A small flying club wants a first-person-view quadcopter that members can race round gates on grass and repair themselves. The pilot flies by the picture from an on-board camera, sent to 5.8 GHz goggles, and steers with a 2.4 GHz radio. The picture must hold while the craft banks. Crashes are routine, so a broken structural part must be cheap, and the craft must open from above or below without falling apart. It flies in dry weather but lands on damp grass.

Members already own three-cell lithium packs: 11.1 V, 1,300 mAh, 72 x 35 x 25 mm, 120 g, with an XT60 connector. They also own cameras 26 mm square, with M2 threads in both sides. The craft must use both.

The motors must stop when the radio signal is lost, and the pilot must be able to pull the battery connector by hand. A low battery must give a warning that can be heard.

| Target or limit | Value |
|---|---|
| Class | 240 mm between diagonally opposite motor shafts |
| Volume | 20 a year |
| Space needed, propellers turning | at most 400 long x 330 wide x 105 mm high |
| Mass without battery | at most 420 g |
| Payload, battery included | 200 g, held against a 10 N pull-out load |
| Lift at full throttle | 6 N a rotor |
| Supply | 11.1 V, about 750 W peak |
| Hover on one pack, no other payload | at least 5 minutes |
| Camera view | adjustable from level to at least 10° upward |
| Cost of parts, without battery, radio and goggles | at most €250 |
| Cost of any replacement structural part | at most €10 |

## Design

**What the lift asks for**

With 200 g aboard and a craft of about 365 g, take-off mass is 565 g, or 5.5 N. Four rotors at 6 N give 24 N, 4.3 times the weight. That is the steady load on the arms. Crash loads I can't bound, so I design for cheap replacement.

A 240 mm diagonal puts the shafts on a 170 mm square. I compare propellers of 4, 5 and 6 inches. At 6 N, a 5 inch disc needs at least 6^1.5 / √(2 x 1.225 x 0.0127) = 83 W in the air. My share of the supply is about 190 W a motor, so the whole drive must reach 44%. At that efficiency a 4 inch disc gives only 6 x 0.64^(1/3) = 5.2 N. A 6 inch disc has a radius of 76 mm, but the camera's side stands 72 mm from the front shafts at blade height. So it is 5 inch, with 43 mm between neighbouring discs.

The motor is a bought 2205 outrunner of 2,300 rpm per volt, driving the propeller directly. Its torque constant is 60 / (2π x 2,300) = 4.15 mN m per ampere, so 17 A gives 0.07 N m. Thrust and drag torque rise together. If 0.07 N m goes with 6 N, a fully loaded hover at 1.4 N a rotor takes 0.016 N m, against 0.045 rated. Two 3 x 8 x 3 ball bearings carry the shaft, and a clip under the lower one takes the upward pull. A 30 A speed controller covers the 17 A.

**One plate that can be thrown away**

Carbon sheet is the obvious frame material, but a main plate 204 x 211 mm in carbon would, I expect, cost well over €10. Plywood should stay under it, and at twenty a year laser cutting needs no tooling. I considered separate screwed-on arms, so that only one need be replaced. They put screw holes and a joint exactly where bending is greatest. With a cheap plate I prefer arms and body in one piece, and accept that one broken arm costs the whole plate.

The arms' worst section is the front arm's root, 26.3 mm wide and 62.6 mm from the shaft. In 5 mm plywood the stress is 6 x 62.6 x 6 / (26.3 x 5²) = 3.4 MPa. Strength would just allow 3 mm, at 9.5 MPa where thin birch plywood takes about 10 across its grain, but stiffness falls with the cube. Taking 6 GPa for the wood, the motor rises about 0.3 mm at 5 mm thickness and 1.4 mm at 3 mm. I don't want that spring under a gyro, so the main plate is 5 mm and the four other plates are 3 mm.

My laser's narrowest hole in 5 mm wood is 3.6 mm. That suits posts but not motors, so the motor holes are drilled to 3.2 mm. Three M3 screws hold each motor and the fourth hole stays empty. Tightened to 0.1 N m, each pulls about 160 N, and the wood under a 5.5 mm head sees 160 / 15.7 = 10 MPa. That is about where wood begins to crush across its faces, so some of the pull will creep away. The three start with 480 N against 6 N of thrust; how much stays is to be tested. The two longer screws carry a nut under the head, so only 2.6 mm enters the motor and the tips stay off the winding.

**Two floors**

The pack could hang underneath, but with no legs the craft would land on it. It goes on top, on a battery deck 12 mm above the main plate, under a 20 mm strap. The deck screws are countersunk so that the pack lies flat. Centred between the rotors, it clears the camera roof by 5 mm.

Below the main plate is a 10 mm gap, closed by the belly plate. It holds the power board and the four speed controllers. On top of the arms the controllers would be bare to every crash. Underneath, each 6 mm controller lies on a stub of the belly plate, and 5 mm foam above it is squeezed to 4 mm or less. Three also have a tape band.

The power board hangs face down, so its leads can be soldered in the open while the belly is off. A tab carries the battery pads out under a slot in the main plate, and the two 12 AWG leads drop straight onto them. The flight controller sits above the main plate on the same four nylon screws, on a 30.5 mm square. Both boards are FR4 and made for this craft. The front throttle plug has five poles, the rear seven, the feed six and the receiver four, so no two can be swapped. With five on both throttle plugs, front and rear could be swapped, and if a member then skipped the motor check after a repair, the craft could flip into someone at take-off. The check still comes before propellers go on, because soldered leads can be crossed too.

**Keeping the picture**

The camera sits in a U of 1 mm aluminium 5052-H32, clamped by its own M2 side screws anywhere from level to 15° up. Four 32 mm posts carry a plywood roof over it. At full tilt the case clears the roof by only 0.4 mm. The main plate's nose and the roof's two horns reach about 8 mm ahead of the lens, so they meet a flat obstacle before the lens does.

The video transmitter goes on a tail plate behind the body, where its antenna stands clear of the frame. The receiver's aerials still pass above it, so radio range is to be tested. A circularly polarised antenna suits a banking craft. The receiver's aerials lean back: upright, their 92 mm length, starting 27 mm up, would reach about 119 mm, over the height limit.

**Posts, order and repair**

Most posts are nylon. Studs go through the main plate into a nut, spacer or post on the other side, so the frame holds together with either deck or belly off. The roof posts are set into the roof with epoxy, and roof and posts come off as one, once the belly is off.

Motors go on first, then speed controllers, flight controller and power board. Battery leads, receiver and camera follow, then deck and roof. The belly closes after the soldering, once the joints are lacquered and the speed controllers' sleeves sealed. The tail plate, with the transmitter tied on, is screwed under it, and the antenna goes on. Propellers come last.

**Check against the brief**

- Class: met, 170 x √2 = 240 mm.
- Volume: met; the plates need no dies or moulds.
- Space: met, about 356 x 297 x 93 mm over discs, antenna and aerials.
- Mass: met by my estimate, 365 g.
- Payload: the deck carries it; with 10 N at mid-span, its weakest section sees about 2.4 MPa, and thin birch plywood takes about 10 even across its grain. The strap's grip is to be tested.
- Lift: the arms carry 6 N; the thrust itself is to be tested.
- Supply: not shown yet. The motors can draw 4 x 17 A x 11.1 V = 755 W in bursts, but 68 A is above the XT60's steady rating.
- Hover: to be tested. I estimate 10 A, so 80% of the pack lasts 1.04 Ah / 10 A = 6.2 minutes. A 4 inch propeller would need a quarter more power and leave no margin.
- Camera view: met, level to 15°; at the 10° asked for, the case clears the roof by 0.8 mm.
- Members' pack and camera: both fit; the plug is an XT60 and the bracket is 26 mm inside.
- Stopping and warning: the throttle pulses end on loss of signal, the plug stands free at the left, and a buzzer sounds from 3.5 V a cell. To be tested on each craft.
- Picture while banking: to be tested.
- Damp grass: to be tested. Paint seals the main plate and clear varnish the other four, the roof after its posts are glued in. Wet could also reach both circuit boards and the speed controllers, whose sleeves come open at the ends. So the boards are lacquered before they are fitted, all but pads, sockets and buzzer, and the joints once soldered; neutral-cure silicone closes the sleeves' ends. The receiver's sleeve comes open too, so its ends are closed the same way, round socket and aerial leads, before it is fitted. Sockets and buzzer stay bare, so the test must watch them.
- Opening: met from above and below.
- Both cost limits: not costed. Plywood, laser cutting, one-piece arms and stock posts serve them; two special circuit boards work against the first. Both sums have to be done before release.

One weak spot I can't accept: the motor supply has no fuse, so a short after a crash could start a fire. The plus battery lead must get one that blows on a short and holds the 68 A bursts, and this need is still missed. The fuse's type is to be tested, as blowing early would drop the craft. Its place has to be worked out too, because the lead is only about 27 mm long from board to plug. The model that follows has no fuse yet, and that holds up its release.

The plug stays open too: the XT60 is rated 60 A and sees 68 A in bursts, which would empty the pack in about 70 s. I still need its maker's burst rating. If that falls short, the flight controller must cap the throttle at 60 A, or 666 W. That leaves about 5.5 N a rotor instead of 6, and the club must be asked whether that is enough.

Weak spots I accept: the phase leads loop round the pads in the rotor wash. The centre of mass lies an estimated 6 mm behind the rotor centre, so the rear pair works harder. Without legs, the craft rests on its screw heads, about a degree nose-down.

design.py (build123d, millimetres) builds the pieces and their assembly, and ends with product, the parts list, where each made piece names the folder of its shop programs. Its other words: bodies: what moves as one, the first standing still; joins: how the copies of a body hold; joints: a tree, each at 0 in the pose drawn; flexible: thin and springy; cables: drawn only; order: each copy with the way it comes from, and how far; show: about six seconds of the product at work; in_place: wound, tied or threaded where it sits; carries: the load of its use; yearly: how many are made in a year; spec: the ratings, loads, sizes and flows of such a product; drives: what moves each axis; tools: tool points with their payload; balances: it walks, flies, swims or balances. Part 1 of 2:

FILE: design.py
"""Laser-cut 240-class FPV quadcopter. The nose points to -y; the craft's left is +x."""

from math import atan2, cos, degrees, radians, sin, tan

from build123d import *


# ---- Levels
PLY = 3
MAIN_T = 5
SPACER_L = 10
DECK_POST_L = 12
ROOF_POST_L = 32
CAP_HEAD_H = 3
Z_TAIL = CAP_HEAD_H
Z_BELLY = Z_TAIL + PLY
Z_GAP = Z_BELLY + PLY
Z_MAIN = Z_GAP + SPACER_L
Z_TOP = Z_MAIN + MAIN_T
Z_DECK = Z_TOP + DECK_POST_L
Z_ROOF = Z_TOP + ROOF_POST_L

# ---- Screws and posts
M3 = 3
M3_CLEAR = 3.4  # laser-cut holes
M3_BORE = 3.2  # drilled holes, boards, washers and plain spacers
STUD_HOLE = 3.1  # drilled, with room for the glue
SINK_D, SUNK_HEAD_D = 6.3, 5.5  # ISO 7046 M3: the 90 degree countersink, and the head that lies flush in it
POST_AF, SPACER_D = 5.5, 6
DECK_STUD, SPACER_STUD = 8, 10
ROOF_STUD = 6
POST_THREAD = 7
DECK_SCREW_L = 8
THIN_NUT_H, NUT_H, LOCK_NUT_H = 1.5, 2.4, 4
WASHER_T = 0.5
TAIL_WASHER_D, TAIL_WASHER_T = 8, DECK_POST_L - SPACER_L


def both(*points):
    """Each place on the left and on the right."""
    return [(side * x, y) for x, y in points for side in (1, -1)]


def square(pitch):
    return both((pitch / 2, -pitch / 2), (pitch / 2, pitch / 2))


ROOF_POSTS = both((15, -100), (12.5, -50))
DECK_FRONT = both((20, -20))
DECK_REAR = both((20, 32))
TAIL_FRONT = both((15, 74.5))
TAIL_REAR = both((5, 94))
DECK_SCREWS = DECK_FRONT + DECK_REAR + TAIL_REAR
STACK = square(30.5)  # the standard 30.5 mm flight-controller pattern, M3

# ---- Main plate; outlines are the left half, from nose to tail
MOTOR_XY = 85
PAD_R = 17
PAD_IN = MOTOR_XY - PAD_R
NOSE_W, NOSE_Y = 20, -105
CHEEK = [(NOSE_W, -80), (25, -65)]
WAIST = [(25, -35), (34.5, -25), (34.5, 35), (25, 45)]
TAIL_ROOT = (20, 74.5)
TAIL_W, TAIL_Y, TAIL_KNEE = 15, 106, 102
FRONT_ARM = [(CHEEK[-1], (PAD_IN, -MOTOR_XY)), (WAIST[0], (MOTOR_XY, -PAD_IN))]  # its two edges, from root to pad
REAR_ARM = [(WAIST[-1], (MOTOR_XY, PAD_IN)), (TAIL_ROOT, (PAD_IN, MOTOR_XY))]
MAIN_HALF = [(NOSE_W, NOSE_Y), CHEEK[0], *FRONT_ARM[0], *FRONT_ARM[1][::-1], *WAIST[1:3], *REAR_ARM[0], *REAR_ARM[1][::-1], (TAIL_W, TAIL_Y)]
MAIN_HOLE = 3.6  # for M3: the narrowest that the laser cuts in this thickness
PAD_HOLE = 5
PHASE_XY, PHASE_HOLE = 72.5, 4.5
LOOM_SLOT_Y, LOOM_SLOT = 25.5, (20, 8)
BATTERY_X, BATTERY_Y = 22, -2  # where the battery leads stand on the power board
BATTERY_SLOT_X, BATTERY_SLOT = BATTERY_X + 1, (9, 14)  # over the leads' pads, with room for their bend
LEAD_TIE_X, LEAD_TIE_PITCH, LEAD_TIE_CROWN = BATTERY_X + 4, 24, (5.5, 14)  # strain relief of the battery leads
LEAD_TIE_SLOTS = [(LEAD_TIE_X, BATTERY_Y + side * LEAD_TIE_PITCH / 2) for side in (1, -1)]
CAMERA_Y = -74
NOSE_TIE_HOLES = both((16.5, CAMERA_Y))
AERIAL_X, AERIAL_SLOT_Y = 10.5, 101.5
TIE_W, TIE_T = 2.5, 1

# ---- Belly plate
BELLY_NOSE_Y = -103.5  # a sound web before the nose screws
BELLY_HALF = [(10, -97), (10, -101), (12, BELLY_NOSE_Y), (NOSE_W, BELLY_NOSE_Y), *CHEEK, (47, -65), (47, -55), *WAIST, (49, 62.5), (49, TAIL_ROOT[1]), TAIL_ROOT, (TAIL_W, TAIL_KNEE)]
VENT = [(22.3, -29.7), (32, -22.5), (32, -19.7), (22.3, -26.9)]
VENT_COUNT, VENT_PITCH = 8, 7.45
FRONT_WINDOW = [(22.3, -57), (35, -57), (35, -52.5), (22.3, -42)]
REAR_WINDOW = [(18.5, 51), (36, 61), (36, 68.5), (18.5, 68.5)]
NOSE_CUTOUT = [(0, -90), (9.8, -84.8), (4.8, -80), (9.8, -80), (14.7, -74.7), (4.8, -70), (0, -79)]
TAIL_CUTOUT = [(0, 69.5), (2.5, 74.5), (4.5, 74.5), (7, 69.5), (9.5, 77), (0, 86)]  # its rear half
CENTRE_HOLE = 2.5

# ---- Tail plate
TAIL_HALF = [(0, 79.5), (4, 77), (7.5, 77), (7.5, 69), (14, 69), TAIL_ROOT, (TAIL_W, TAIL_KNEE), (TAIL_W, 135), (10, 140)]  # a sound web beside the front screws
TIE_X, TIE_SLOT = 12.1, (3, 2.2)  # slots wide enough for the laser
TIES = [(107.5, 180), (119.5, 0), (130, 180)]  # y, and the turn that puts the head left or right

# ---- Battery deck
DECK_HALF = [(12.5, -30), (17, -32), (29.5, -17.5), (29.5, 32), (17.5, 44.5), (10, TAIL_KNEE)]
STRAP_SLOT = [(20, -8), (25, -13), (25, 27), (20, 22)]
DECK_SLOTS, DECK_SLOT = both((7.5, 57)), (23, 5.5)
DECK_VENT = [(9.5, 4.2), (6.6, 5.5), (5.6, 9.4), (3.8, 9), (1.8, 16.5), (1.1, 16.5), (1.1, 5.3), (3.3, 6), (4, 3.8), (7.7, 3)]  # its spire
VENT_BOW_IN, VENT_BOW_OUT = [(9.1, 1.2), (7.9, -0.4)], [(9.7, -1.5), (11.9, 1.3)]  # its horn, round two arcs
VENT_TIP = [(4, -1.8), (4, -2.7)]

# ---- Camera roof
ROOF_HALF = [(0, -82.7), (10, -87.3), (10.4, -102.5), (12.5, NOSE_Y), (NOSE_W, NOSE_Y), (NOSE_W, -86), (17.3, -82.5), (17.3, -48.5), (15, -44.5), (10, -41)]  # horns wide enough round the studs
ROOF_SLOT = (2.8, 2.2)  # wide enough for the laser
ROOF_SLOT_X, ROOF_SLOT_Y, ROOF_SLOT_PITCH, ROOF_SLOT_COUNT = 14, -75, 5, 4
ROOF_MID_SLOTS = [(0, -55), (0, -79.5)]

# ---- Motor: 2205 outrunner, M3 holes 16 and 19 apart, M5 propeller shaft; z from the pad
MOTOR_D, MOTOR_H = 28, 18.5
MOTOR_HOLES = [(9.5, 0), (0, 8), (-9.5, 0), (0, -8)]
BASE_D, BASE_H = 26, 3.5
LEAD_EXIT, LEAD_Z = -45, 2.2
LEAD_SLEEVE_AT, LEAD_SLEEVE_L = 11, 5.5
TUBE_D, TUBE_H = 10, 13
BEARING_BORE, BEARING_D, BEARING_W, BEARING_RACE = 3, 8, 3, 4.8  # MR83ZZ
BEARING_Z = (1.8, TUBE_H - BEARING_W)
STATOR_D, TEETH = 22, 12
STATOR_H, STATOR_Z, COIL_END = 5, 6.5, 1.5
TOOTH_W, YOKE_D, SHOE_T, SLOT_MOUTH = 1.5, 12.6, 0.8, 1.3
MAGNETS, MAGNET_T, MAGNET_ARC, AIR_GAP = 14, 1.75, 21, 0.25
MAGNET_R = STATOR_D / 2 + AIR_GAP
RING_Z, RING_H = 4.5, 8.5
BELL_WINDOWS, SPOKE_W = 6, 2
SHAFT_D, SHAFT_H, SHAFT_BORE = 5, 33, 1.5
CLIP_GROOVE, CLIP_D, CLIP_T, SHIM_T = 2.3, 6, 0.6, 0.3
CLIP_Z = BEARING_Z[0] - SHIM_T - CLIP_T
COLLAR_D, BELL_Z = 7, TUBE_H + 1
# name, place, turn of the base, direction of the empty screw hole, sense (1: anticlockwise from above), blade angle
ROTORS = [
    ("front left", (MOTOR_XY, -MOTOR_XY), 270, 90, -1, 33),
    ("front right", (-MOTOR_XY, -MOTOR_XY), 0, 90, 1, -42),
    ("rear right", (-MOTOR_XY, MOTOR_XY), 90, 0, -1, 31),
    ("rear left", (MOTOR_XY, MOTOR_XY), 180, 270, 1, -46),
]

# ---- Propeller: 5 x 4.5 inch, square tips, 5 mm bore
HUB_D, HUB_H = 14.5, 8
# radius, leading edge, trailing edge, height of the leading edge, drop to the trailing edge, thickness
BLADE = [(5, 3.2, -3.6, 6.8, 5, 2.4), (14, 4.2, -5.2, 7.2, 6.4, 1.9), (24, 5.8, -7, 7.4, 7.2, 1.6), (34, 6.9, -7.5, 7.5, 7, 1.4),
         (44, 7.1, -7.3, 7.5, 5.8, 1.2), (54, 6.6, -6.5, 7.5, 4.3, 1), (63.3, 5.2, -5.2, 7.4, 3, 0.8)]
TIP_CORNER = 2
PROP_NUT_AF, PROP_NUT_H, PROP_FLANGE_D = 8, 6, 11.5

# ---- Speed controllers, under the arms: foam presses each of the four on its stub of the belly plate, and three have a band as well
ESC_L, ESC_W, ESC_H, ESC_SLEEVE = 33, 17, 6, 0.3
ESC_BOARD_T = 1.2
TAPE, FOAM_T = (24, 12), 5  # soft foam, drawn free: it is squeezed by a fifth or more when the belly is closed
FRONT_ESC_AT, REAR_ESC_AT = 14.5, 13.5  # along the arm's middle line, from its root
FRONT_BAND_AT, REAR_BAND_AT = 17, 14.5
BAND_W, BAND_T = 4, 0.3
PHASE_D, PHASE_PITCH = 1.8, 4.5  # 20 AWG silicone wire
SPLICE_D, SPLICE_L, SPLICE_FAN = 3, 13, 4
Z_ESC = Z_GAP + ESC_H / 2

# ---- Power board in the lower gap and flight controller under the deck
BOARD_T, BOARD_CORNER = 1.6, 2
POWER_BOARD = (36, 58)
CONTROLLER = (36, 36)
STACK_SPACER_L = 3
STACK_SCREW_L = 22  # through both boards and the main plate; its tip stands in the belly plate
Z_POWER = Z_MAIN - STACK_SPACER_L
Z_CONTROLLER = Z_TOP + STACK_SPACER_L
# The power board hangs face down, so that every joint is soldered in the open while the belly is off; its own x points to the craft's right.
TAB_REACH, TAB_W, TAB_ROOT_W = BATTERY_X + 6, 22, 30  # carries the battery pads out under their slot
PAD_ROW_Y = 25
ESC_PAD_X, ESC_LAND = (16, 11), (2.8, 5.5)  # plus, minus; the leads lie flat on these lands, which a plated hole anchors
XT60_PITCH, BATTERY_LAND = 7.2, (7.5, 4.4)
BATTERY_PADS = [(-BATTERY_X, BATTERY_Y + side * XT60_PITCH / 2) for side in (1, -1)]  # plus, minus
SMALL_PITCH = 2
CAMERA_PADS = [(SMALL_PITCH * (2.25 - k), -PAD_ROW_Y) for k in range(3)]  # supply, ground, video
FEED_PADS = [(-SMALL_PITCH * (k + 0.75), 2 - PAD_ROW_Y) for k in range(4)]  # 5 V, ground, battery sense, buzzer
VIDEO_PADS = [(SMALL_PITCH * (1 - k), PAD_ROW_Y) for k in range(3)]  # supply, ground, video
BATTERY_DRILL, ESC_DRILL, SMALL_DRILL = 3, 1.6, 0.8
SOCKET_DEPTH, SOCKET_H, PIN_PITCH, SOCKET_ENDS = 4.25, 2.9, 1, 2  # JST SH: a socket is 2 wider than its row of poles
SERIAL_POLES, FRONT_POLES, FEED_POLES, REAR_POLES = 4, 5, 6, 7  # each pin-out has a pole count of its own, so a plug seats only where it does no harm
FRONT_PINS, REAR_PINS, FEED_PINS = ((1, 2), (4, 5)), ((2, 3), (5, 6)), (2, 3, 4, 5)  # the poles that carry wires; the others stay empty
PLUG_OUT, PLUG_GRIP = 2, 0.04
SOCKET_X, SOCKET_Y = 5, CONTROLLER[1] / 2 - 0.8
SOCKETS = {"front motors": (-SOCKET_X, -SOCKET_Y, 0), "feed": (SOCKET_X, -SOCKET_Y, 0), "receiver": (-SOCKET_X, SOCKET_Y, 180), "rear motors": (SOCKET_X, SOCKET_Y, 180)}

# ---- Receiver, under the deck's long slots
RECEIVER, RECEIVER_Y = (17, 28, 5), 64
RECEIVER_SOCKET_Y = 4.5
RECEIVER_TAPE_T, RECEIVER_BOARD_T = 1, 1

# ---- Camera: 26 mm case, M12 x 0.5 lens, M2 side holes
CAMERA_W, CAMERA_WALL = 26, 1.2
CAMERA_FRONT, CAMERA_REAR = 9, 6.5  # from the side screws
CAMERA_Z, CAMERA_TILT = 41, 15
LENS_THREAD, LENS_BOSS, LENS_HOOD_D, LENS_REACH = 12, 1.5, 14, 22.5
BRACKET_T, BRACKET_R, BRACKET_W = 1, 1, 10  # its arms spring to the case, which can be clamped from level to the tilt drawn
BRACKET_PIVOT = CAMERA_Z - Z_TOP
M2, M2_CLEAR = 2, 2.4

# ---- Video transmitter and antenna: SMA, 1/4-36
VTX, VTX_Y = (22, 33, 9.5), 122
VTX_SOCKET_Y = 113.5
VTX_BUTTON, VTX_LAMP_PITCH = (7.5, 4.5), 2.2
SMA_X, SMA_Z, SMA_THREAD, SMA_AF = 6, Z_BELLY + 5, 6.35, 8
SMA_Y = VTX_Y + VTX[1] / 2
SMA_NUT_FROM, SMA_NUT_L, SMA_JACK_L = 4, 8.5, 9
STEM_D, STEM_SLEEVE_D, STEM_SLEEVE_L = 4.2, 6.4, 15
STEM_NECK_D, STEM_STEP = 5.2, 11
STEM_R, STEM_BEND, STEM_END = 22, 75, 6
STEM_BEND_END = (STEM_SLEEVE_L + STEM_R * sin(radians(STEM_BEND)), STEM_R * (1 - cos(radians(STEM_BEND))))
DOME_D, DOME_H, DOME_SEAM, DOME_WALL = 35, 17, 6.5, 0.8
DISH_COLLAR = 3

# ---- Receiver aerials, strap and battery plug
AERIAL_D, AERIAL_Y = 3.2, TAIL_Y - 1
AERIAL_TIP_D, AERIAL_TIE_END = 2.4, 0.85  # the sleeve shrinks further where the tie ends, at this share of its length
AERIAL_PATH = [(0, 0), (2, 6), (9, 15), (28, 35), (63, 65)]  # rearward and upward from the tie's head
TIE_HEAD = (4.5, 4.5, 3)
STRAP_W, STRAP_T, STRAP_Y = 20, 1.2, 7.5
STRAP_LOOP = [(STRAP_SLOT[0][0], PLY, 0), (23.5, 10, -30), (29, 19.5, 0), (25, 28.5, 50), (13, 32, 82), (0, 33, 90)]  # inner face: x, z above the deck's underside, outward direction
STRAP_LAP_Z = 25
XT60 = (8.2, 15.6, 16)  # the standard XT60 housing, which takes the battery's socket
XT60_AT, XT60_LEAN = (37.5, BATTERY_Y, 42), 38
XT60_PIN_D, XT60_CUP_L = 3.5, 4
BATTERY_LEAD_D, BATTERY_SLEEVE_D = 4.4, 5  # 12 AWG silicone wire, in a shrink sleeve from the plug's housing to the board
BATTERY_BEND_R = 3.1 * BATTERY_LEAD_D
BATTERY_KNEE = (XT60_AT[0] - BATTERY_X) / sin(radians(XT60_LEAN))  # from the housing back to the upright through the pads

ON_FLOOR = (Align.CENTER, Align.CENTER, Align.MIN)
HANGING = (Align.CENTER, Align.CENTER, Align.MAX)


def mirrored(points):
    return [(-x, y) for x, y in reversed(points)]


def whole(half):
    """A symmetric outline from its left half."""
    return half + [p for p in mirrored(half) if p[0]]


def polygons(*outlines):
    with BuildSketch() as sketch:
        for points in outlines:
            twice_area = sum(a[0] * b[1] - b[0] * a[1] for a, b in zip(points, points[1:] + points[:1]))
            Polygon(*(points if twice_area > 0 else points[::-1]), align=None)
    return sketch.sketch


def turned(points):
    """A half section, as (radius, z), ready to revolve about z."""
    return Plane.XZ * polygons(points)


def at(points, z):
    return [Pos(x, y, z) for x, y in points]


def pad_place(rotor):
    return Pos(*rotor[1]) * Rot(0, 0, rotor[2])


def arm_line(arm):
    """The middle line of an arm: its root, its direction in degrees, its half width there and its taper."""
    (a, a_end), (b, b_end) = [[Vector(p) for p in edge] for edge in arm]
    u, v = (a_end - a).normalized(), (b_end - b).normalized()
    way = (u + v).normalized()
    b_level = b + v * ((a - b).dot(way) / v.dot(way))
    root = (a + b) / 2
    root += way.cross(Vector(0, 0, 1)) * ((a + b_level) / 2 - root).dot(way.cross(Vector(0, 0, 1)))
    taper = tan(radians(u.get_angle(v) / 2))
    return root, degrees(atan2(way.Y, way.X)), (b_level - a).length / 2 - taper * (root - a).dot(way), taper


def on_arm(arm, side, along, z):
    """A place on an arm's middle line, with x pointing outward."""
    root, angle, _, _ = arm_line(arm)
    return Pos(side * root.X, root.Y, z) * Rot(0, 0, angle if side > 0 else 180 - angle) * Pos(along, 0, 0)


# ======== Plywood plates


def make_main_plate():
    outline = polygons(whole(MAIN_HALF))
    with BuildPart() as plate:
        with BuildSketch():
            add(outline)
            with Locations(*square(2 * MOTOR_XY)):
                Circle(PAD_R)
                Circle(PAD_HOLE / 2, mode=Mode.SUBTRACT)
            with Locations(*[pad_place(rotor) for rotor in ROTORS]), Locations(*MOTOR_HOLES):  # drilled close: they locate the motor and leave wood under the heads
                Circle(M3_BORE / 2, mode=Mode.SUBTRACT)
            with Locations(*square(2 * PHASE_XY)):
                Circle(PHASE_HOLE / 2, mode=Mode.SUBTRACT)
            with Locations(*ROOF_POSTS, *DECK_FRONT, *DECK_REAR, *TAIL_FRONT, *TAIL_REAR, *STACK, *NOSE_TIE_HOLES, (0, CAMERA_Y)):
                Circle(MAIN_HOLE / 2, mode=Mode.SUBTRACT)
            with Locations((0, LOOM_SLOT_Y), (0, -LOOM_SLOT_Y)):
                SlotOverall(*LOOM_SLOT, mode=Mode.SUBTRACT)
            with Locations((BATTERY_SLOT_X, BATTERY_Y)):
                RectangleRounded(*BATTERY_SLOT, 2, mode=Mode.SUBTRACT)
            with Locations(*both((AERIAL_X, AERIAL_SLOT_Y)), *LEAD_TIE_SLOTS):
                Rectangle(MAIN_HOLE, MAIN_HOLE, mode=Mode.SUBTRACT)
        extrude(amount=MAIN_T)
    return plate.part


def make_belly_plate():
    outline = polygons(whole(BELLY_HALF))
    vents = polygons(VENT, mirrored(VENT))
    windows = polygons(FRONT_WINDOW, mirrored(FRONT_WINDOW), REAR_WINDOW, mirrored(REAR_WINDOW), whole(NOSE_CUTOUT), whole(TAIL_CUTOUT))
    with BuildPart() as plate:
        with BuildSketch():
            add(outline)
            with Locations(*[(0, k * VENT_PITCH) for k in range(VENT_COUNT)]):
                add(vents, mode=Mode.SUBTRACT)
            add(windows, mode=Mode.SUBTRACT)
            Circle(CENTRE_HOLE / 2, mode=Mode.SUBTRACT)
            with Locations(*ROOF_POSTS, *DECK_REAR, *TAIL_FRONT, *TAIL_REAR, *STACK):
                Circle(M3_CLEAR / 2, mode=Mode.SUBTRACT)
        extrude(amount=PLY)
    return plate.part


def make_tail_plate():
    outline = polygons(whole(TAIL_HALF))
    with BuildPart() as plate:
        with BuildSketch():
            add(outline)
            with Locations(*TAIL_FRONT, *TAIL_REAR):
                Circle(M3_CLEAR / 2, mode=Mode.SUBTRACT)
            with Locations(*both(*[(TIE_X, y) for y, _ in TIES])):
                Rectangle(*TIE_SLOT, rotation=90, mode=Mode.SUBTRACT)
        extrude(amount=PLY)
    return plate.part


def deck_vents():
    with BuildSketch() as vents:
        with BuildLine():
            Polyline(*DECK_VENT)
            ThreePointArc(DECK_VENT[-1], *VENT_BOW_IN)
            Polyline(VENT_BOW_IN[-1], *VENT_TIP, VENT_BOW_OUT[0])
            ThreePointArc(*VENT_BOW_OUT, DECK_VENT[0])
        make_face()
        mirror(about=Plane.YZ)
    return vents.sketch


def make_battery_deck():
    outline, strap_slots, vents = polygons(whole(DECK_HALF)), polygons(STRAP_SLOT, mirrored(STRAP_SLOT)), deck_vents()
    with BuildPart() as plate:
        with BuildSketch():
            add(outline)
            add([strap_slots, vents], mode=Mode.SUBTRACT)
            with Locations(*DECK_SLOTS):
                SlotOverall(*DECK_SLOT, rotation=90, mode=Mode.SUBTRACT)
        extrude(amount=PLY)
        with Locations(*at(DECK_SCREWS, PLY)):  # sunk heads: the pack lies flat on the wood
            CounterSinkHole(M3_CLEAR / 2, SINK_D / 2, counter_sink_angle=90)
    return plate.part


def make_camera_roof():
    outline = polygons(whole(ROOF_HALF))
    with BuildPart() as plate:
        with BuildSketch():
            add(outline)
            with Locations((0, ROOF_SLOT_Y)), GridLocations(2 * ROOF_SLOT_X, ROOF_SLOT_PITCH, 2, ROOF_SLOT_COUNT):
                Rectangle(*ROOF_SLOT, mode=Mode.SUBTRACT)
            with Locations(*ROOF_MID_SLOTS):
                Rectangle(*ROOF_SLOT, mode=Mode.SUBTRACT)
            with Locations(*ROOF_POSTS):  # the posts are set in with epoxy, which keys into their studs' threads; roof and posts come off as one
                Circle(STUD_HOLE / 2, mode=Mode.SUBTRACT)
        extrude(amount=PLY)
    return plate.part


# ======== Camera bracket and circuit boards


def make_camera_bracket():
    height = BRACKET_PIVOT + BRACKET_W / 2
    with BuildPart() as bracket:
        with BuildSketch(Plane.XZ) as section:
            Rectangle(CAMERA_W + 2 * BRACKET_T, height, align=(Align.CENTER, Align.MIN))
            fillet(section.vertices().group_by(Axis.Y)[0], BRACKET_R + BRACKET_T)
            with Locations((0, BRACKET_T)):
                RectangleRounded(CAMERA_W, 2 * height, BRACKET_R, align=(Align.CENTER, Align.MIN), mode=Mode.SUBTRACT)
        extrude(amount=BRACKET_W / 2, both=True)
        with BuildSketch(Plane.YZ):
            Rectangle(BRACKET_W, BRACKET_PIVOT, align=(Align.CENTER, Align.MIN))
            with Locations((0, BRACKET_PIVOT)):
                Circle(BRACKET_W / 2)
                Circle(M2_CLEAR / 2, mode=Mode.SUBTRACT)
        extrude(amount=CAMERA_W, both=True, mode=Mode.INTERSECT)
        Hole(M3_CLEAR / 2)
    return bracket.part


def power_board_corners():
    x, y = POWER_BOARD[0] / 2, POWER_BOARD[1] / 2
    tab = [(-x, TAB_ROOT_W / 2), (-TAB_REACH, TAB_W / 2), (-TAB_REACH, -TAB_W / 2), (-x, -TAB_ROOT_W / 2)]
    return [(x, -y), (x, y), (-x, y), *[(u, BATTERY_Y + v) for u, v in tab], (-x, -y)]


def make_power_board():
    outline = polygons(power_board_corners())
    with BuildPart() as board:
        with BuildSketch() as plan:
            add(outline)
            fillet(plan.vertices(), BOARD_CORNER)
            with Locations(*STACK):
                Circle(M3_BORE / 2, mode=Mode.SUBTRACT)
            with Locations(*BATTERY_PADS):
                Circle(BATTERY_DRILL / 2, mode=Mode.SUBTRACT)
            with Locations(*both(*[(x, end * PAD_ROW_Y) for x in ESC_PAD_X for end in (1, -1)])):
                Circle(ESC_DRILL / 2, mode=Mode.SUBTRACT)
            with Locations(*CAMERA_PADS, *FEED_PADS, *VIDEO_PADS):
                Circle(SMALL_DRILL / 2, mode=Mode.SUBTRACT)
        extrude(amount=BOARD_T)
    return board.part


def make_flight_controller():
    with BuildPart() as board:
        with BuildSketch():
            RectangleRounded(*CONTROLLER, BOARD_CORNER)
            with Locations(*STACK):
                Circle(M3_BORE / 2, mode=Mode.SUBTRACT)
        extrude(amount=BOARD_T)
    return board.part


def make_socket(poles):
    """JST SH side-entry socket; its mouth at y = 0 faces -y."""
    width = poles * PIN_PITCH + SOCKET_ENDS
    with BuildPart() as socket:
        Box(width, SOCKET_DEPTH, SOCKET_H, align=(Align.CENTER, Align.MIN, Align.MIN))
        with Locations((0, 0, 0.5)):
            Box(width - 1, 3, SOCKET_H - 1, align=(Align.CENTER, Align.MIN, Align.MIN), mode=Mode.SUBTRACT)
    return socket.part


def make_plug(poles):
    """JST SH plug, as it sits in its socket."""
    width = poles * PIN_PITCH + SOCKET_ENDS
    with BuildPart() as plug:
        with Locations((0, 0, 0.5)):
            Box(width - 1 + PLUG_GRIP, 3, SOCKET_H - 1, align=(Align.CENTER, Align.MIN, Align.MIN))
        with Locations((0, 0, 0.2)):
            Box(width, PLUG_OUT, SOCKET_H - 0.3, align=(Align.CENTER, Align.MAX, Align.MIN))
    return plug.part


# ======== Motor


def make_motor_base():
    low, high = BEARING_Z[0] + BEARING_W, BEARING_Z[1]
    seat, shoulder = BEARING_D / 2, BEARING_D / 2 - 0.6
    section = turned([(seat, 0), (BASE_D / 2 - 1, 0), (BASE_D / 2, 1), (BASE_D / 2, BASE_H), (TUBE_D / 2 + 0.7, BASE_H), (TUBE_D / 2 + 0.7, STATOR_Z), (TUBE_D / 2, STATOR_Z),
                      (TUBE_D / 2, TUBE_H), (seat, TUBE_H), (seat, high), (shoulder, high), (shoulder, low), (seat, low)])
    with BuildPart() as base:
        revolve(section, Axis.Z)
        with BuildSketch():
            with Locations(*MOTOR_HOLES):
                Circle(M3 / 2)
            with PolarLocations(9.3, 4, start_angle=LEAD_EXIT):  # cooling windows
                SlotOverall(5.5, 4, rotation=90)
        extrude(amount=BASE_H, mode=Mode.SUBTRACT)
        with Locations(Rot(0, 0, LEAD_EXIT) * Pos(BASE_D / 2, 0, LEAD_Z - PHASE_D / 2 - ESC_SLEEVE)):  # way out for the leads
            Box(7, 3 * PHASE_D + 2 * ESC_SLEEVE, BASE_H, align=ON_FLOOR, mode=Mode.SUBTRACT)
    return base.part


def make_motor_lead_sleeve():
    """Shrunk over the three leads where they leave the base; along x."""
    with BuildPart() as sleeve:
        with BuildSketch(Plane.YZ):
            SlotCenterToCenter(2 * PHASE_D, PHASE_D + 2 * ESC_SLEEVE)
            SlotCenterToCenter(2 * PHASE_D, PHASE_D, mode=Mode.SUBTRACT)
        extrude(amount=LEAD_SLEEVE_L)
    return sleeve.part


def make_stator_core():
    with BuildPart() as core:
        with BuildSketch():
            Circle(STATOR_D / 2)
            Circle(STATOR_D / 2 - SHOE_T, mode=Mode.SUBTRACT)
            with PolarLocations(STATOR_D / 2, TEETH, start_angle=180 / TEETH):
                Rectangle(3 * SHOE_T, SLOT_MOUTH, mode=Mode.SUBTRACT)
            with PolarLocations(0, TEETH):
                Rectangle(STATOR_D / 2 - SHOE_T / 2, TOOTH_W, align=(Align.MIN, Align.CENTER))
            Circle(YOKE_D / 2)
            Circle(TUBE_D / 2, mode=Mode.SUBTRACT)
        extrude(amount=STATOR_H)
    return core.part


def make_winding():
    inner, outer = YOKE_D / 2 + 0.2, STATOR_D / 2 - SHOE_T - 0.3
    with BuildPart() as coil:
        for radius, width in ((inner, 3.1), (outer, 4.3)):
            with BuildSketch(Plane.YZ.offset(radius)):
                with Locations((0, STATOR_H / 2)):
                    RectangleRounded(width, STATOR_H + 2 * COIL_END, 1.2)
        loft()
        Box(STATOR_D, TOOTH_W, STATOR_H, align=ON_FLOOR, mode=Mode.SUBTRACT)
    with BuildPart() as winding:
        with PolarLocations(0, TEETH):
            add(coil.part)
        with BuildSketch(Plane.XY.offset(-COIL_END - 0.4)):  # links from coil to coil
            Circle(inner + 1.5)
            Circle(inner + 0.3, mode=Mode.SUBTRACT)
        extrude(amount=0.9)
    return winding.part


def make_ring(bore, outside, height):
    with BuildPart() as ring:
        with BuildSketch():
            Circle(outside / 2)
            Circle(bore / 2, mode=Mode.SUBTRACT)
        extrude(amount=height)
    return ring.part


def make_magnet():
    section = turned([(MAGNET_R, 0), (MAGNET_R + MAGNET_T, 0), (MAGNET_R + MAGNET_T, STATOR_H + 1), (MAGNET_R, STATOR_H + 1)])
    with BuildPart() as magnet:
        revolve(section, Axis.Z, MAGNET_ARC)
    return magnet.part


def make_bell():
    rim, spigot, seat, low = MOTOR_D / 2, MAGNET_R + MAGNET_T, 6, RING_Z + RING_H
    section = turned([(SHAFT_D / 2, BELL_Z), (4.5, BELL_Z), (4.5, low + 2.2), (10.5, low + 1.8), (spigot - 1, low), (spigot - 1, low - 1), (spigot, low - 1), (spigot, low), (rim, low),
                      (rim, low + 0.8), (rim - 1, low + 2.2), (rim - 3, low + 3.3), (seat, low + 4), (seat, MOTOR_H), (SHAFT_D / 2, MOTOR_H)])
    with BuildPart() as bell:
        revolve(section, Axis.Z)
        with BuildSketch() as windows:
            Circle(STATOR_D / 2 - 0.2)
            Circle(seat + 0.3, mode=Mode.SUBTRACT)
            with PolarLocations(0, BELL_WINDOWS):
                Rectangle(rim, SPOKE_W, align=(Align.MIN, Align.CENTER), mode=Mode.SUBTRACT)
            fillet(windows.vertices(), 1)
        extrude(amount=MOTOR_H, mode=Mode.SUBTRACT)
    return bell.part


def make_motor_shaft():
    journal, groove, bore, clip = BEARING_BORE / 2, CLIP_GROOVE / 2, SHAFT_BORE / 2, CLIP_Z + CLIP_T
    section = turned([(bore, 0.2), (journal, 0.2), (journal, clip - CLIP_T), (groove, clip - CLIP_T), (groove, clip), (journal, clip), (journal, TUBE_H), (journal + 0.7, TUBE_H), (journal + 0.7, TUBE_H + 0.4),
                      (COLLAR_D / 2, TUBE_H + 0.4), (COLLAR_D / 2, BELL_Z), (SHAFT_D / 2, BELL_Z), (SHAFT_D / 2, SHAFT_H - 0.5), (SHAFT_D / 2 - 0.5, SHAFT_H), (bore, SHAFT_H)])
    with BuildPart() as shaft:
        revolve(section, Axis.Z)
    return shaft.part


def make_shaft_clip():
    with BuildPart() as clip:
        with BuildSketch():
            Circle(CLIP_D / 2)
            Circle(CLIP_GROOVE / 2, mode=Mode.SUBTRACT)
            Rectangle(CLIP_D, 0.8 * CLIP_GROOVE, align=(Align.MIN, Align.CENTER), mode=Mode.SUBTRACT)
        extrude(amount=CLIP_T)
    return clip.part


# ======== Propeller


def aerofoil(radius, lead, trail, top, drop, thick):
    """A cambered blade section across x."""
    nose, tail = Vector(radius, lead, top), Vector(radius, trail, top - drop)
    normal = Vector(0, -drop, lead - trail).normalized()
    upper = [(0, 0), (0.06, 0.55), (0.3, 1), (0.65, 0.8), (1, 0.15)]
    lower = [(1, -0.1), (0.65, 0.1), (0.3, 0), (0.06, -0.18), (0, 0)]
    upper, lower = ([nose + (tail - nose) * along + normal * (thick * up) for along, up in side] for side in (upper, lower))
    return Face(Wire([Edge.make_spline(upper), Edge.make_line(upper[-1], lower[0]), Edge.make_spline(lower)]))


def make_propeller_ccw():
    sections = [aerofoil(*row) for row in BLADE]
    tip, half_chord = BLADE[-1][0] - 0.1, BLADE[-1][1] + 0.1
    plan = polygons([(0, -half_chord - tip / 4), (tip, -half_chord), (tip, half_chord), (0, half_chord + tip / 4)])
    with BuildPart() as blade:
        loft(sections)
        with BuildSketch() as outline:
            add(plan)
            fillet(outline.vertices().group_by(Axis.X)[-1], TIP_CORNER)
        extrude(amount=2 * HUB_H, both=True, mode=Mode.INTERSECT)
    with BuildPart() as propeller:
        Cylinder(HUB_D / 2, HUB_H, align=ON_FLOOR)
        chamfer(propeller.edges().filter_by(GeomType.CIRCLE), 0.3)
        with PolarLocations(0, 2):
            add(blade.part)
        Hole(SHAFT_D / 2 + 0.025)
        Cone(SHAFT_D / 2 + 0.4, SHAFT_D / 2, 0.4, align=ON_FLOOR, mode=Mode.SUBTRACT)  # lead-in
    return propeller.part


def make_propeller_cw():
    other_hand = make_propeller_ccw()
    with BuildPart() as propeller:
        mirror(other_hand, Plane.XZ)
    return propeller.part


def make_propeller_nut():
    flange = turned([(0, 0), (PROP_FLANGE_D / 2, 0), (PROP_FLANGE_D / 2, 0.6), (PROP_NUT_AF / 2 - 0.2, 1.5), (PROP_NUT_AF / 2 - 0.2, PROP_NUT_H - 0.7), (PROP_NUT_AF / 2 - 0.9, PROP_NUT_H), (0, PROP_NUT_H)])
    with BuildPart() as nut:
        revolve(flange, Axis.Z)
        with BuildSketch():
            RegularPolygon(PROP_NUT_AF / 2, 6, major_radius=False)
        extrude(amount=PROP_NUT_H - 1.7)
        Hole(SHAFT_D / 2)
        with Locations((0, 0, PROP_NUT_H)):  # the rolled rim stands over the nylon insert
            Cylinder(SHAFT_D / 2 + 0.4, 0.4, align=HANGING, mode=Mode.SUBTRACT)
    return nut.part


# ======== Speed controller and receiver


def make_sleeve(length, width, height):
    """A shrink sleeve along x, open at both ends."""
    with BuildPart() as sleeve:
        with BuildSketch(Plane.YZ):
            RectangleRounded(width, height, 1.5)
            RectangleRounded(width - 2 * ESC_SLEEVE, height - 2 * ESC_SLEEVE, 1.5 - ESC_SLEEVE, mode=Mode.SUBTRACT)
        extrude(amount=length / 2, both=True)
    return sleeve.part


def make_speed_controller():
    room = ESC_H / 2 - ESC_SLEEVE
    with BuildPart() as esc:
        Box(ESC_L, ESC_W - 2 * ESC_SLEEVE, ESC_BOARD_T)
        with Locations((2, 0, 0)), GridLocations(7, 4.6, 2, 3):  # six MOSFETs, under a heat spreader
            Box(5.5, 3.6, room - 0.5, align=HANGING)
        with Locations((0, 0, 0.5 - room)):
            Box(ESC_L - 8, ESC_W - 3, 0.5, align=HANGING)
        with Locations((-1, 0, 0), (7, 0, 0)):  # processor and gate driver
            Box(5, 5, room, align=ON_FLOOR)
        with Locations((-9, 0, 0)), GridLocations(0, 3.2, 1, 4):  # capacitors
            Box(3.2, 2.4, room, align=ON_FLOOR)
        with Locations((ESC_L / 2 - 2, 0, -ESC_BOARD_T / 2)), GridLocations(0, PHASE_PITCH, 1, 3):  # solder on the phase pads
            Cone(0.8, 1.7, 1.4, align=HANGING)
    return esc.part


def make_foam_tape(thickness):
    with BuildPart() as tape:
        Box(*TAPE, thickness, align=HANGING)
    return tape.part


def make_arm_band(arm, along):
    """Tape wound round an arm and its speed controller; z from the arm's underside."""
    _, _, half, taper = arm_line(arm)
    under = BAND_T - SPACER_L

    def section(x, grow):
        w = half - taper * (along + x) + grow
        return Plane.YZ.offset(x) * polygons(whole([(ESC_W / 2 + grow / 2, under - grow), (w, -grow / 3), (w, MAIN_T + grow)]))

    outside, inside = ([section(x, grow) for x in (-BAND_W / 2, BAND_W / 2)] for grow in (BAND_T, 0))
    with BuildPart() as band:
        loft(outside)
        loft(inside, mode=Mode.SUBTRACT)
    return band.part


def make_receiver():
    """Along x like its sleeve; the socket is at -x."""
    width, length, height = RECEIVER
    room = height / 2 - ESC_SLEEVE
    with BuildPart() as receiver:
        Box(length, width - 2 * ESC_SLEEVE, RECEIVER_BOARD_T)
        with Locations((5, 2, 0), (-2, -2, 0)):  # radio and processor
            Box(5, 5, room, align=ON_FLOOR)
        Box(length - 8, width - 5, room, align=HANGING)  # screening can
    return receiver.part


# ======== Camera; it looks along -y


def make_camera_case():
    inside = CAMERA_W - 2 * CAMERA_WALL
    with BuildPart() as case:
        with BuildSketch(Plane.XZ.offset(CAMERA_WALL - CAMERA_REAR)):
            RectangleRounded(CAMERA_W, CAMERA_W, 3)
        extrude(amount=CAMERA_FRONT + CAMERA_REAR - CAMERA_WALL)
        chamfer(case.edges().group_by(Axis.Y)[0], 1)
        with BuildSketch(Plane.XZ.offset(-CAMERA_REAR)):
            RectangleRounded(inside, inside, 2)
            with GridLocations(inside, 0, 2, 1):  # bosses for the side screws
                Rectangle(6, 5, mode=Mode.SUBTRACT)
        extrude(amount=CAMERA_FRONT + CAMERA_REAR - 1.5 * CAMERA_WALL, mode=Mode.SUBTRACT)
        with BuildSketch(Plane.XZ.offset(CAMERA_FRONT)):
            Circle(LENS_THREAD / 2 + 2)
        extrude(amount=LENS_BOSS)
        with BuildSketch(Plane.XZ):
            Circle(LENS_THREAD / 2)
        extrude(amount=CAMERA_FRONT + LENS_BOSS, mode=Mode.SUBTRACT)
        with BuildSketch(Plane.YZ):
            Circle(M2 / 2)
        extrude(amount=CAMERA_W, both=True, mode=Mode.SUBTRACT)
    return case.part


def make_camera_back():
    with BuildPart() as back:
        with BuildSketch(Plane.XZ.offset(-CAMERA_REAR)):
            RectangleRounded(CAMERA_W, CAMERA_W, 3)
        extrude(amount=CAMERA_WALL)
        with Locations((-3, CAMERA_REAR, -3)):  # three-pole socket
            Box(7, 2.5, 3.5, align=(Align.CENTER, Align.MIN, Align.CENTER))
    return back.part


def make_camera_board():
    inside = CAMERA_W - 2 * CAMERA_WALL
    with BuildPart() as board:
        with BuildSketch(Plane.XZ.offset(-4)):
            RectangleRounded(inside, inside, 2)
            with GridLocations(inside, 0, 2, 1):
                Rectangle(6, 5, mode=Mode.SUBTRACT)
        extrude(amount=1)
        with Locations((0, 3, 0)):  # image sensor
            Box(10, 2, 10, align=(Align.CENTER, Align.MAX, Align.CENTER))
    return board.part


def make_camera_lens():
    barrel, hood, ring = LENS_THREAD / 2, LENS_HOOD_D / 2, CAMERA_FRONT + LENS_BOSS
    section = polygons([(0, -3), (barrel, -3), (barrel, -ring), (hood + 0.7, -ring), (hood + 0.7, -ring - 2.5), (barrel, -ring - 2.5), (barrel, 4.5 - LENS_REACH), (hood, 4 - LENS_REACH),
                        (hood, 0.5 - LENS_REACH), (hood - 0.5, -LENS_REACH), (barrel - 0.5, -LENS_REACH), (4, 1.2 - LENS_REACH), (2, 0.6 - LENS_REACH), (0, 0.4 - LENS_REACH)])
    with BuildPart() as lens:
        revolve(section, Axis.Y)
        with BuildSketch(Plane.XZ.offset(LENS_REACH - 1)):  # finger flutes on the hood
            with PolarLocations(hood + 1.6, 8):
                Circle(2)
        extrude(amount=-3, mode=Mode.SUBTRACT)
    return lens.part


# ======== Video transmitter and antenna


def make_transmitter():
    width, length, height = VTX
    with BuildPart() as vtx:
        Box(width, length, height, align=ON_FLOOR)
        fillet(vtx.edges().filter_by(Axis.Y), 1)
        with Locations((-3, length / 2 - 4.5, height)):  # window over the channel display
            Box(13, 5.5, 0.8, mode=Mode.SUBTRACT)
        with Locations((-5, length / 2 - 0.9, height)), GridLocations(VTX_LAMP_PITCH, 0, 4, 1):  # band lamps
            Box(1, 0.8, 0.8, mode=Mode.SUBTRACT)
        with Locations((*VTX_BUTTON, height)):  # channel button in its well
            Cylinder(2, 0.8, align=HANGING, mode=Mode.SUBTRACT)
            Cylinder(1.1, 0.8, align=HANGING)
        with Locations((width / 2, VTX_SOCKET_Y - VTX_Y, height)):
            Box(12, 8, 8, mode=Mode.SUBTRACT)
    return vtx.part


def make_transmitter_plug():
    """Socket and five-pole plug; x from the transmitter's side, z from its top."""
    with BuildPart() as plug:
        Box(6, 8, 4, align=(Align.MAX, Align.CENTER, Align.MAX))
        with Locations((0, 0, -0.4)):
            Box(3, 7, 3.2, align=(Align.MIN, Align.CENTER, Align.MAX))
    return plug.part


def make_transmitter_jack():
    with BuildPart() as jack:
        with BuildSketch():
            Rectangle(SMA_THREAD + 0.5, SMA_THREAD + 0.5)
        extrude(amount=1.5)
        Cylinder(SMA_THREAD / 2, SMA_JACK_L, align=ON_FLOOR)
    return jack.part


def make_antenna_nut():
    with BuildPart() as nut:
        with BuildSketch():
            RegularPolygon(SMA_AF / 2, 6, major_radius=False)
        extrude(amount=SMA_NUT_L - 1.5)
        Cylinder(SMA_AF / 2 - 0.2, SMA_NUT_L, align=ON_FLOOR)
        Cylinder(SMA_THREAD / 2, SMA_JACK_L - SMA_NUT_FROM, align=ON_FLOOR, mode=Mode.SUBTRACT)
    return nut.part


def make_antenna_stem():
    """Along +y from the nut, then bent upward."""
    wide, neck = STEM_SLEEVE_D / 2, STEM_NECK_D / 2
    sleeve = polygons([(0, 0), (wide, 0), (wide, STEM_STEP), (neck, STEM_STEP + 0.6), (neck, STEM_SLEEVE_L - 0.2), (0, STEM_SLEEVE_L - 0.2)])
    with BuildPart() as stem:
        with BuildLine(Plane.YZ) as path:
            Line((0, 0), (STEM_SLEEVE_L, 0))
            JernArc((STEM_SLEEVE_L, 0), (1, 0), STEM_R, STEM_BEND)
            PolarLine(STEM_BEND_END, STEM_END, STEM_BEND)
        with BuildSketch(Plane.XZ):
            Circle(STEM_D / 2)
        sweep(path=path.line)
        revolve(sleeve, Axis.Y)
    return stem.part


def make_antenna_dish():
    r, w = DOME_D / 2, DOME_WALL
    collar = [(0, 0), (STEM_D / 2, 0), (STEM_D / 2, -DISH_COLLAR), (STEM_NECK_D / 2 + 0.3, -DISH_COLLAR), (3.5, 0), (6.5, 1.5)]
    section = turned([*collar, (r - 2.5, 2.2), (r, 4), (r, DOME_SEAM), (r - w, DOME_SEAM), (r - w, 4.4), (r - 2.8, 2.2 + w), (6.3, 1.5 + w), (3, w), (0, w)])
    with BuildPart() as dish:
        revolve(section, Axis.Z)
    return dish.part


def make_antenna_dome():
    with BuildPart() as dome:
        for wall, mode in ((0, Mode.ADD), (DOME_WALL, Mode.SUBTRACT)):
            r, top = DOME_D / 2 - wall, DOME_H - wall
            with BuildSketch(Plane.XZ):
                with BuildLine():
                    Polyline((0, top), (0, DOME_SEAM), (r, DOME_SEAM))
                    Spline((r, DOME_SEAM), (0.7 * r, top - 3.3), (0, top), tangents=((-0.15, 1), (-1, 0)))
                make_face()
            revolve(axis=Axis.Z, mode=mode)
    return dome.part


def make_antenna_lobes():  # three skewed wire loops on the feed
    with BuildPart() as lobes:
        with Locations((0, 0, DOME_WALL)):
            Cylinder(1.8, 10, align=ON_FLOOR)
        with PolarLocations(7.4, 3), Locations(Pos(0, 0, 8) * Rot(35, 0, 0)):
            Torus(6.2, 0.4)
    return lobes.part


# ======== Ties, aerials, strap and battery plug


def make_transmitter_tie():
    """Round transmitter and tail plate; z from the plate's underside."""
    inner, height = 2 * TIE_X - TIE_SLOT[1], PLY + VTX[2]
    with BuildPart() as tie:
        with BuildSketch(Plane.XZ):
            with Locations((0, height / 2)):
                RectangleRounded(inner + 2 * TIE_T, height + 2 * TIE_T, TIE_T)
                Rectangle(inner, height, mode=Mode.SUBTRACT)
        extrude(amount=TIE_W / 2, both=True)
        with Locations((TIE_X - 1.5, 0, 0)):
            Box(*TIE_HEAD, align=HANGING)
        with Locations((TIE_X - 1.2, 0, -TIE_HEAD[2])):  # the pawl's window
            Box(2, TIE_W, 1, align=ON_FLOOR, mode=Mode.SUBTRACT)
    return tie.part


def make_lead_tie():
    """Over both sleeved battery leads; z from the main plate's underside."""
    inner = (LEAD_TIE_PITCH - MAIN_HOLE) / 2
    loop = polygons(whole([(inner, 0), (inner, MAIN_T), LEAD_TIE_CROWN]))
    with BuildPart() as tie:
        with BuildSketch(Plane.YZ):
            add(loop)
            offset(amount=TIE_T)
            add(loop, mode=Mode.SUBTRACT)
        extrude(amount=TIE_W / 2, both=True)
        with Locations((0, inner + TIE_HEAD[1] / 2, MAIN_T)):
            Box(*TIE_HEAD, align=ON_FLOOR)
    return tie.part


def aerial_path(start=0, end=AERIAL_TIE_END):
    with BuildLine(Plane.YZ) as path:
        Spline(*AERIAL_PATH, tangents=((0, 1), (1, 0.8)), tangent_scalars=(1, 1))
    return path.edge().trim(start, end)


def make_aerial_tie():
    """Through its slot and round the main plate's tail edge; its free end rises from the top of its head, the origin."""
    inner, path = TAIL_Y - AERIAL_SLOT_Y - MAIN_HOLE / 2, aerial_path()
    with BuildPart() as tie:
        with BuildSketch():
            Rectangle(TIE_W, TIE_T)
        sweep(path=path)
        Box(*TIE_HEAD, align=HANGING)
        with BuildSketch(Plane.YZ):
            with Locations((TAIL_Y - AERIAL_Y - inner / 2, -TIE_HEAD[2] - MAIN_T / 2)):
                RectangleRounded(inner + 2 * TIE_T, MAIN_T + 2 * TIE_T, TIE_T)
                Rectangle(inner, MAIN_T, mode=Mode.SUBTRACT)
        extrude(amount=TIE_W / 2, both=True)
    return tie.part


def make_aerial():
    """The sleeve that is shrunk over the aerial wire and the tie's free end."""
    path, tip = aerial_path(), aerial_path(AERIAL_TIE_END, 1)
    with BuildPart() as aerial:
        with BuildSketch():
            Circle(AERIAL_D / 2)
            Rectangle(TIE_W, TIE_T, mode=Mode.SUBTRACT)
        sweep(path=path)
        with BuildSketch(Plane(tip @ 0, x_dir=(1, 0, 0), z_dir=tip % 0)):
            Circle(AERIAL_TIP_D / 2)
        sweep(path=tip)
    return aerial.part


def strap_loop(grow):
    """The room inside the strap, grown by so much all round."""
    x = STRAP_LOOP[0][0] + grow
    side = [(round(px + grow * cos(radians(way)), 3), pz + grow * sin(radians(way))) for px, pz, way in STRAP_LOOP]
    with BuildSketch(Plane.XZ) as loop:
        with BuildLine():
            Spline(*whole(side), tangents=((0, 1), (0, -1)))
            Polyline((-x, PLY), (-x, -grow), (x, -grow), (x, PLY))
        make_face()
    return loop.sketch


def make_strap():
    """Under the deck, up through both slots and lapped on itself; z from the deck's underside."""
    lap, outside, inside = (strap_loop(layers * STRAP_T) for layers in (2, 1, 0))
    with BuildPart() as strap:
        extrude(lap, STRAP_W / 2, both=True)
        split(bisect_by=Plane.XY.offset(STRAP_LAP_Z))
        extrude(outside, STRAP_W / 2, both=True)
        extrude(inside, STRAP_W / 2, both=True, mode=Mode.SUBTRACT)
    return strap.part


def make_battery_plug():
    """XT60 male housing, its mouth toward +z; the cut corners key it."""
    thick, width, length = XT60

    def outline(wall):
        x, y, corner = thick / 2 - wall, width / 2 - wall, 2.6 - wall / 2
        return polygons(whole([(x - corner, -y), (x, corner - y), (x, y)]))

    outside, mouth = outline(0), Pos(0, 0, length / 2) * outline(0.7)
    with BuildPart() as plug:
        extrude(outside, length)
        extrude(mouth, length / 2, mode=Mode.SUBTRACT)
        with Locations((0, 1, 3.5)), GridLocations(thick, 0, 2, 1):  # finger grips
            Box(0.8, 10, 4, mode=Mode.SUBTRACT)
        with Locations((0, 1, 3.5)), GridLocations(thick - 0.8, 1.5, 2, 5):  # their ribs
            Box(0.6, 0.6, 4)
        with GridLocations(0, XT60_PITCH, 1, 2):
            Hole(XT60_PIN_D / 2)
    return plug.part


def make_battery_sleeve():
    """From the plug's housing, the origin, over the solder cup and round the lead's bend to its upright end."""
    cut = BATTERY_BEND_R * tan(radians(XT60_LEAN / 2))
    with BuildPart() as sleeve:
        with BuildLine(Plane.XZ) as path:
            Line((0, 0), (0, cut - BATTERY_KNEE))
            JernArc((0, cut - BATTERY_KNEE), (0, -1), BATTERY_BEND_R, XT60_LEAN)
        with BuildSketch():
            Circle(BATTERY_SLEEVE_D / 2)
            Circle(BATTERY_LEAD_D / 2, mode=Mode.SUBTRACT)
        sweep(path=path.line)
    return sleeve.part


def make_battery_pin():
    with BuildPart() as pin:
        Cylinder(XT60_PIN_D / 2, XT60[2] - 1.5, align=ON_FLOOR)
        fillet(pin.edges().group_by(Axis.Z)[-1], 0.8)
        Cylinder(BATTERY_LEAD_D / 2, XT60_CUP_L, align=HANGING)  # the solder cup, filled
        with Locations((0, 0, XT60[2])), PolarLocations(0, 2, angular_range=180):
            Box(4, 0.4, 6, align=HANGING, mode=Mode.SUBTRACT)
    return pin.part


# ======== Standard parts


def make_cap_screw(length):
    with BuildPart() as screw:
        Cylinder(2.75, CAP_HEAD_H, align=ON_FLOOR)
        chamfer(screw.edges().group_by(Axis.Z)[-1], 0.3)
        Cylinder(M3 / 2, length, align=HANGING)
        chamfer(screw.edges().group_by(Axis.Z)[0], 0.35)
        with BuildSketch(Plane.XY.offset(CAP_HEAD_H)):
            RegularPolygon(1.25, 6, major_radius=False)
        extrude(amount=-1.65, mode=Mode.SUBTRACT)
    return screw.part


def make_pan_screw(d, length):
    head_d, head_h = {M2: (4, 1.6), M3: (5.6, 2.4)}[d]
    with BuildPart() as screw:
        Cylinder(head_d / 2, head_h, align=ON_FLOOR)
        fillet(screw.edges().group_by(Axis.Z)[-1], 0.55 * head_h)
        Cylinder(d / 2, length, align=HANGING)
        chamfer(screw.edges().group_by(Axis.Z)[0], 0.12 * d)
        with BuildSketch(Plane.XY.offset(head_h)):
            Rectangle(0.9 * d, 0.22 * d)
            Rectangle(0.22 * d, 0.9 * d)
        extrude(amount=-0.6 * head_h, mode=Mode.SUBTRACT)
    return screw.part


def make_sunk_screw(length):
    """ISO 7046 M3, cross recess; z from the top of its head."""
    head = turned([(0, 0), (SUNK_HEAD_D / 2, 0), (SUNK_HEAD_D / 2, (SUNK_HEAD_D - SINK_D) / 2), (M3 / 2, (M3 - SINK_D) / 2), (0, (M3 - SINK_D) / 2)])
    with BuildPart() as screw:
        revolve(head, Axis.Z)
        Cylinder(M3 / 2, length, align=HANGING)
        chamfer(screw.edges().group_by(Axis.Z)[0], 0.35)
        with BuildSketch():
            Rectangle(0.9 * M3, 0.22 * M3)
            Rectangle(0.22 * M3, 0.9 * M3)
        extrude(amount=-1.2, mode=Mode.SUBTRACT)
    return screw.part


def make_button_screw(length):
    head = turned([(0, 0), (2.85, 0), (2.85, 0.25), (2.6, 0.66), (2, 1.2), (1.25, 1.65), (0, 1.65)])
    with BuildPart() as screw:
        revolve(head, Axis.Z)
        Cylinder(M3 / 2, length, align=HANGING)
        chamfer(screw.edges().group_by(Axis.Z)[0], 0.35)
        with BuildSketch(Plane.XY.offset(0.6)):
            RegularPolygon(1, 6, major_radius=False)
        extrude(amount=M3, mode=Mode.SUBTRACT)
    return screw.part

def make_post(length, stud=0):
    """A hexagon with an M3 thread: right through, or blind under a stud."""
    flat = POST_AF / 2
    chamfered = turned([(0, 0), (flat, 0), (flat + 0.6, 0.35), (flat + 0.6, length - 0.35), (flat, length), (0, length)])
    with BuildPart() as post:
        with BuildSketch():
            RegularPolygon(flat, 6, major_radius=False)
        extrude(amount=length)
        revolve(chamfered, Axis.Z, mode=Mode.INTERSECT)
        if stud:
            Cylinder(M3 / 2, length + stud, align=ON_FLOOR)
            chamfer(post.edges().group_by(Axis.Z)[-1], 0.35)
        Cylinder(M3 / 2, POST_THREAD if stud else length, align=ON_FLOOR, mode=Mode.SUBTRACT)
        Cone(M3 / 2 + 0.3, M3 / 2, 0.3, align=ON_FLOOR, mode=Mode.SUBTRACT)  # lead-in
    return post.part


def make_lock_nut():
    hexagon, collar = make_post(NUT_H), turned([(M3 / 2, NUT_H), (2.6, NUT_H), (2.6, LOCK_NUT_H - 0.4), (2.2, LOCK_NUT_H), (M3 / 2, LOCK_NUT_H)])
    with BuildPart() as nut:
        add(hexagon)
        revolve(collar, Axis.Z)
    return nut.part


# ======== Places

UPSIDE_DOWN = Rot(180, 0, 0)
STATORS = [Pos(0, 0, Z_TOP) * pad_place(rotor) for rotor in ROTORS]
BELLS = [Pos(*rotor[1], Z_TOP) * Rot(0, 0, rotor[5]) for rotor in ROTORS]
CLOCKWISE = [k for k, rotor in enumerate(ROTORS) if rotor[4] < 0]
ANTICLOCKWISE = [k for k, rotor in enumerate(ROTORS) if rotor[4] > 0]


def motor_hole(rotor, direction):
    """The place of the pad's hole that lies in this direction from the shaft."""
    return tuple((pad_place(rotor) * Pos(*MOTOR_HOLES[(direction - rotor[2]) % 360 // 90])).position)[:2]


# Three screws hold each motor, without washers. The two beside the empty hole are run in 2.6 and held, and their nuts draw the motor down: the tips stay 2 under the winding.
# The wood bears 160 N a screw (0.1 N m, with threadlocker); the three clamp 80 times the thrust, and their friction holds 17 times the peak torque.
SHORT_MOTOR_SCREWS = [motor_hole(rotor, rotor[3] + 180) for rotor in ROTORS]
LONG_MOTOR_SCREWS = [motor_hole(rotor, rotor[3] + turn) for rotor in ROTORS for turn in (90, 270)]
ARMS = [(FRONT_ARM, 1, FRONT_ESC_AT), (FRONT_ARM, -1, FRONT_ESC_AT), (REAR_ARM, -1, REAR_ESC_AT), (REAR_ARM, 1, REAR_ESC_AT)]
ESCS = [on_arm(*arm, Z_ESC + band) for arm, band in zip(ARMS, (BAND_T, BAND_T, BAND_T, 0))]
# Three phase leads leave each speed controller and draw together; z runs along the lead.
SPLICES = [[esc * Pos(ESC_L / 2, k * PHASE_PITCH, 0) * Rot(0, 0, -k * SPLICE_FAN) * Rot(0, 90, 0) for k in (-1, 0, 1)] for esc in ESCS]
CAMERA = Pos(0, CAMERA_Y, CAMERA_Z) * Rot(-CAMERA_TILT, 0, 0)
RECEIVER_PLACE = Pos(0, RECEIVER_Y, Z_TOP + RECEIVER_TAPE_T + RECEIVER[2] / 2) * Rot(0, 0, 90)
RECEIVER_SOCKET = RECEIVER_PLACE * Pos(-RECEIVER[1] / 2, RECEIVER_SOCKET_Y, RECEIVER_BOARD_T / 2) * Rot(0, 0, -90)
POWER_PLACE = Pos(0, 0, Z_POWER) * Rot(0, 180, 0)
SOCKET_PLACES = {name: Pos(x, y, Z_CONTROLLER + BOARD_T) * Rot(0, 0, turn) for name, (x, y, turn) in SOCKETS.items()}
AERIALS = [Pos(x, y, Z_TOP + TIE_HEAD[2]) for x, y in both((AERIAL_X, AERIAL_Y))]
VTX_PLUG = Pos(VTX[0] / 2, VTX_SOCKET_Y, Z_BELLY + VTX[2])
JACK = Pos(SMA_X, SMA_Y, SMA_Z) * Rot(-90, 0, 0)
STEM = Pos(SMA_X, SMA_Y + SMA_NUT_FROM + SMA_NUT_L, SMA_Z)
DOME = STEM * Pos(0, *STEM_BEND_END) * Rot(STEM_BEND - 90, 0, 0) * Pos(0, 0, STEM_END)
BATTERY_PLUG = Pos(*XT60_AT) * Rot(0, XT60_LEAN, 0)
BATTERY_PINS = [BATTERY_PLUG * Pos(0, side * XT60_PITCH / 2, 0) for side in (1, -1)]


if __name__ == "__main__":
    motor_base, stator_core, winding, magnet = make_motor_base(), make_stator_core(), make_winding(), make_magnet()
    bell, motor_shaft, shaft_clip = make_bell(), make_motor_shaft(), make_shaft_clip()
    flux_ring, shaft_washer = make_ring(2 * (MAGNET_R + MAGNET_T), MOTOR_D, RING_H), make_ring(BEARING_BORE, BEARING_RACE - 0.3, SHIM_T)
    outer_race, inner_race = make_ring(BEARING_RACE + 0.1, BEARING_D, BEARING_W), make_ring(BEARING_BORE, BEARING_RACE, BEARING_W)
    propeller_ccw, propeller_cw, propeller_nut = make_propeller_ccw(), make_propeller_cw(), make_propeller_nut()
    speed_controller, controller_sleeve, foam_tape = make_speed_controller(), make_sleeve(ESC_L, ESC_W, ESC_H), make_foam_tape(FOAM_T)
    front_band, transmitter_tie, aerial_tie, aerial = make_arm_band(FRONT_ARM, FRONT_BAND_AT), make_transmitter_tie(), make_aerial_tie(), make_aerial()
    socket, plug = make_socket(SERIAL_POLES), make_plug(SERIAL_POLES)
    battery_pin, battery_sleeve, lead_sleeve = make_battery_pin(), make_battery_sleeve(), make_motor_lead_sleeve()
    cap_8, cap_10 = make_cap_screw(8), make_cap_screw(10)
    deck_screw, pan_8, stack_screw, pan_m2 = make_sunk_screw(DECK_SCREW_L), make_pan_screw(M3, 8), make_pan_screw(M3, STACK_SCREW_L), make_pan_screw(M2, 5)
    nut, thin_nut = make_post(NUT_H), make_post(THIN_NUT_H)
    threaded_spacer, power_spacer, deck_post, roof_post = make_post(SPACER_L), make_post(STACK_SPACER_L), make_post(DECK_POST_L, DECK_STUD), make_post(ROOF_POST_L, ROOF_STUD)
    spacer, controller_spacer = make_post(SPACER_L, SPACER_STUD), make_ring(M3_BORE, SPACER_D, STACK_SPACER_L)
    tail_washer, splice_sleeve = make_ring(M3_BORE, TAIL_WASHER_D, TAIL_WASHER_T), make_ring(PHASE_D, SPLICE_D, SPLICE_L)

    assembly = Compound(children=[
        Pos(0, 0, Z_MAIN) * make_main_plate(),  # Main plate-1
        Pos(0, 0, Z_BELLY) * make_belly_plate(),  # Belly plate-1
        Pos(0, 0, Z_TAIL) * make_tail_plate(),  # Tail plate-1
        Pos(0, 0, Z_DECK) * make_battery_deck(),  # Battery deck-1
        Pos(0, 0, Z_ROOF) * make_camera_roof(),  # Camera roof-1
        *[place * motor_base for place in STATORS],  # Motor base
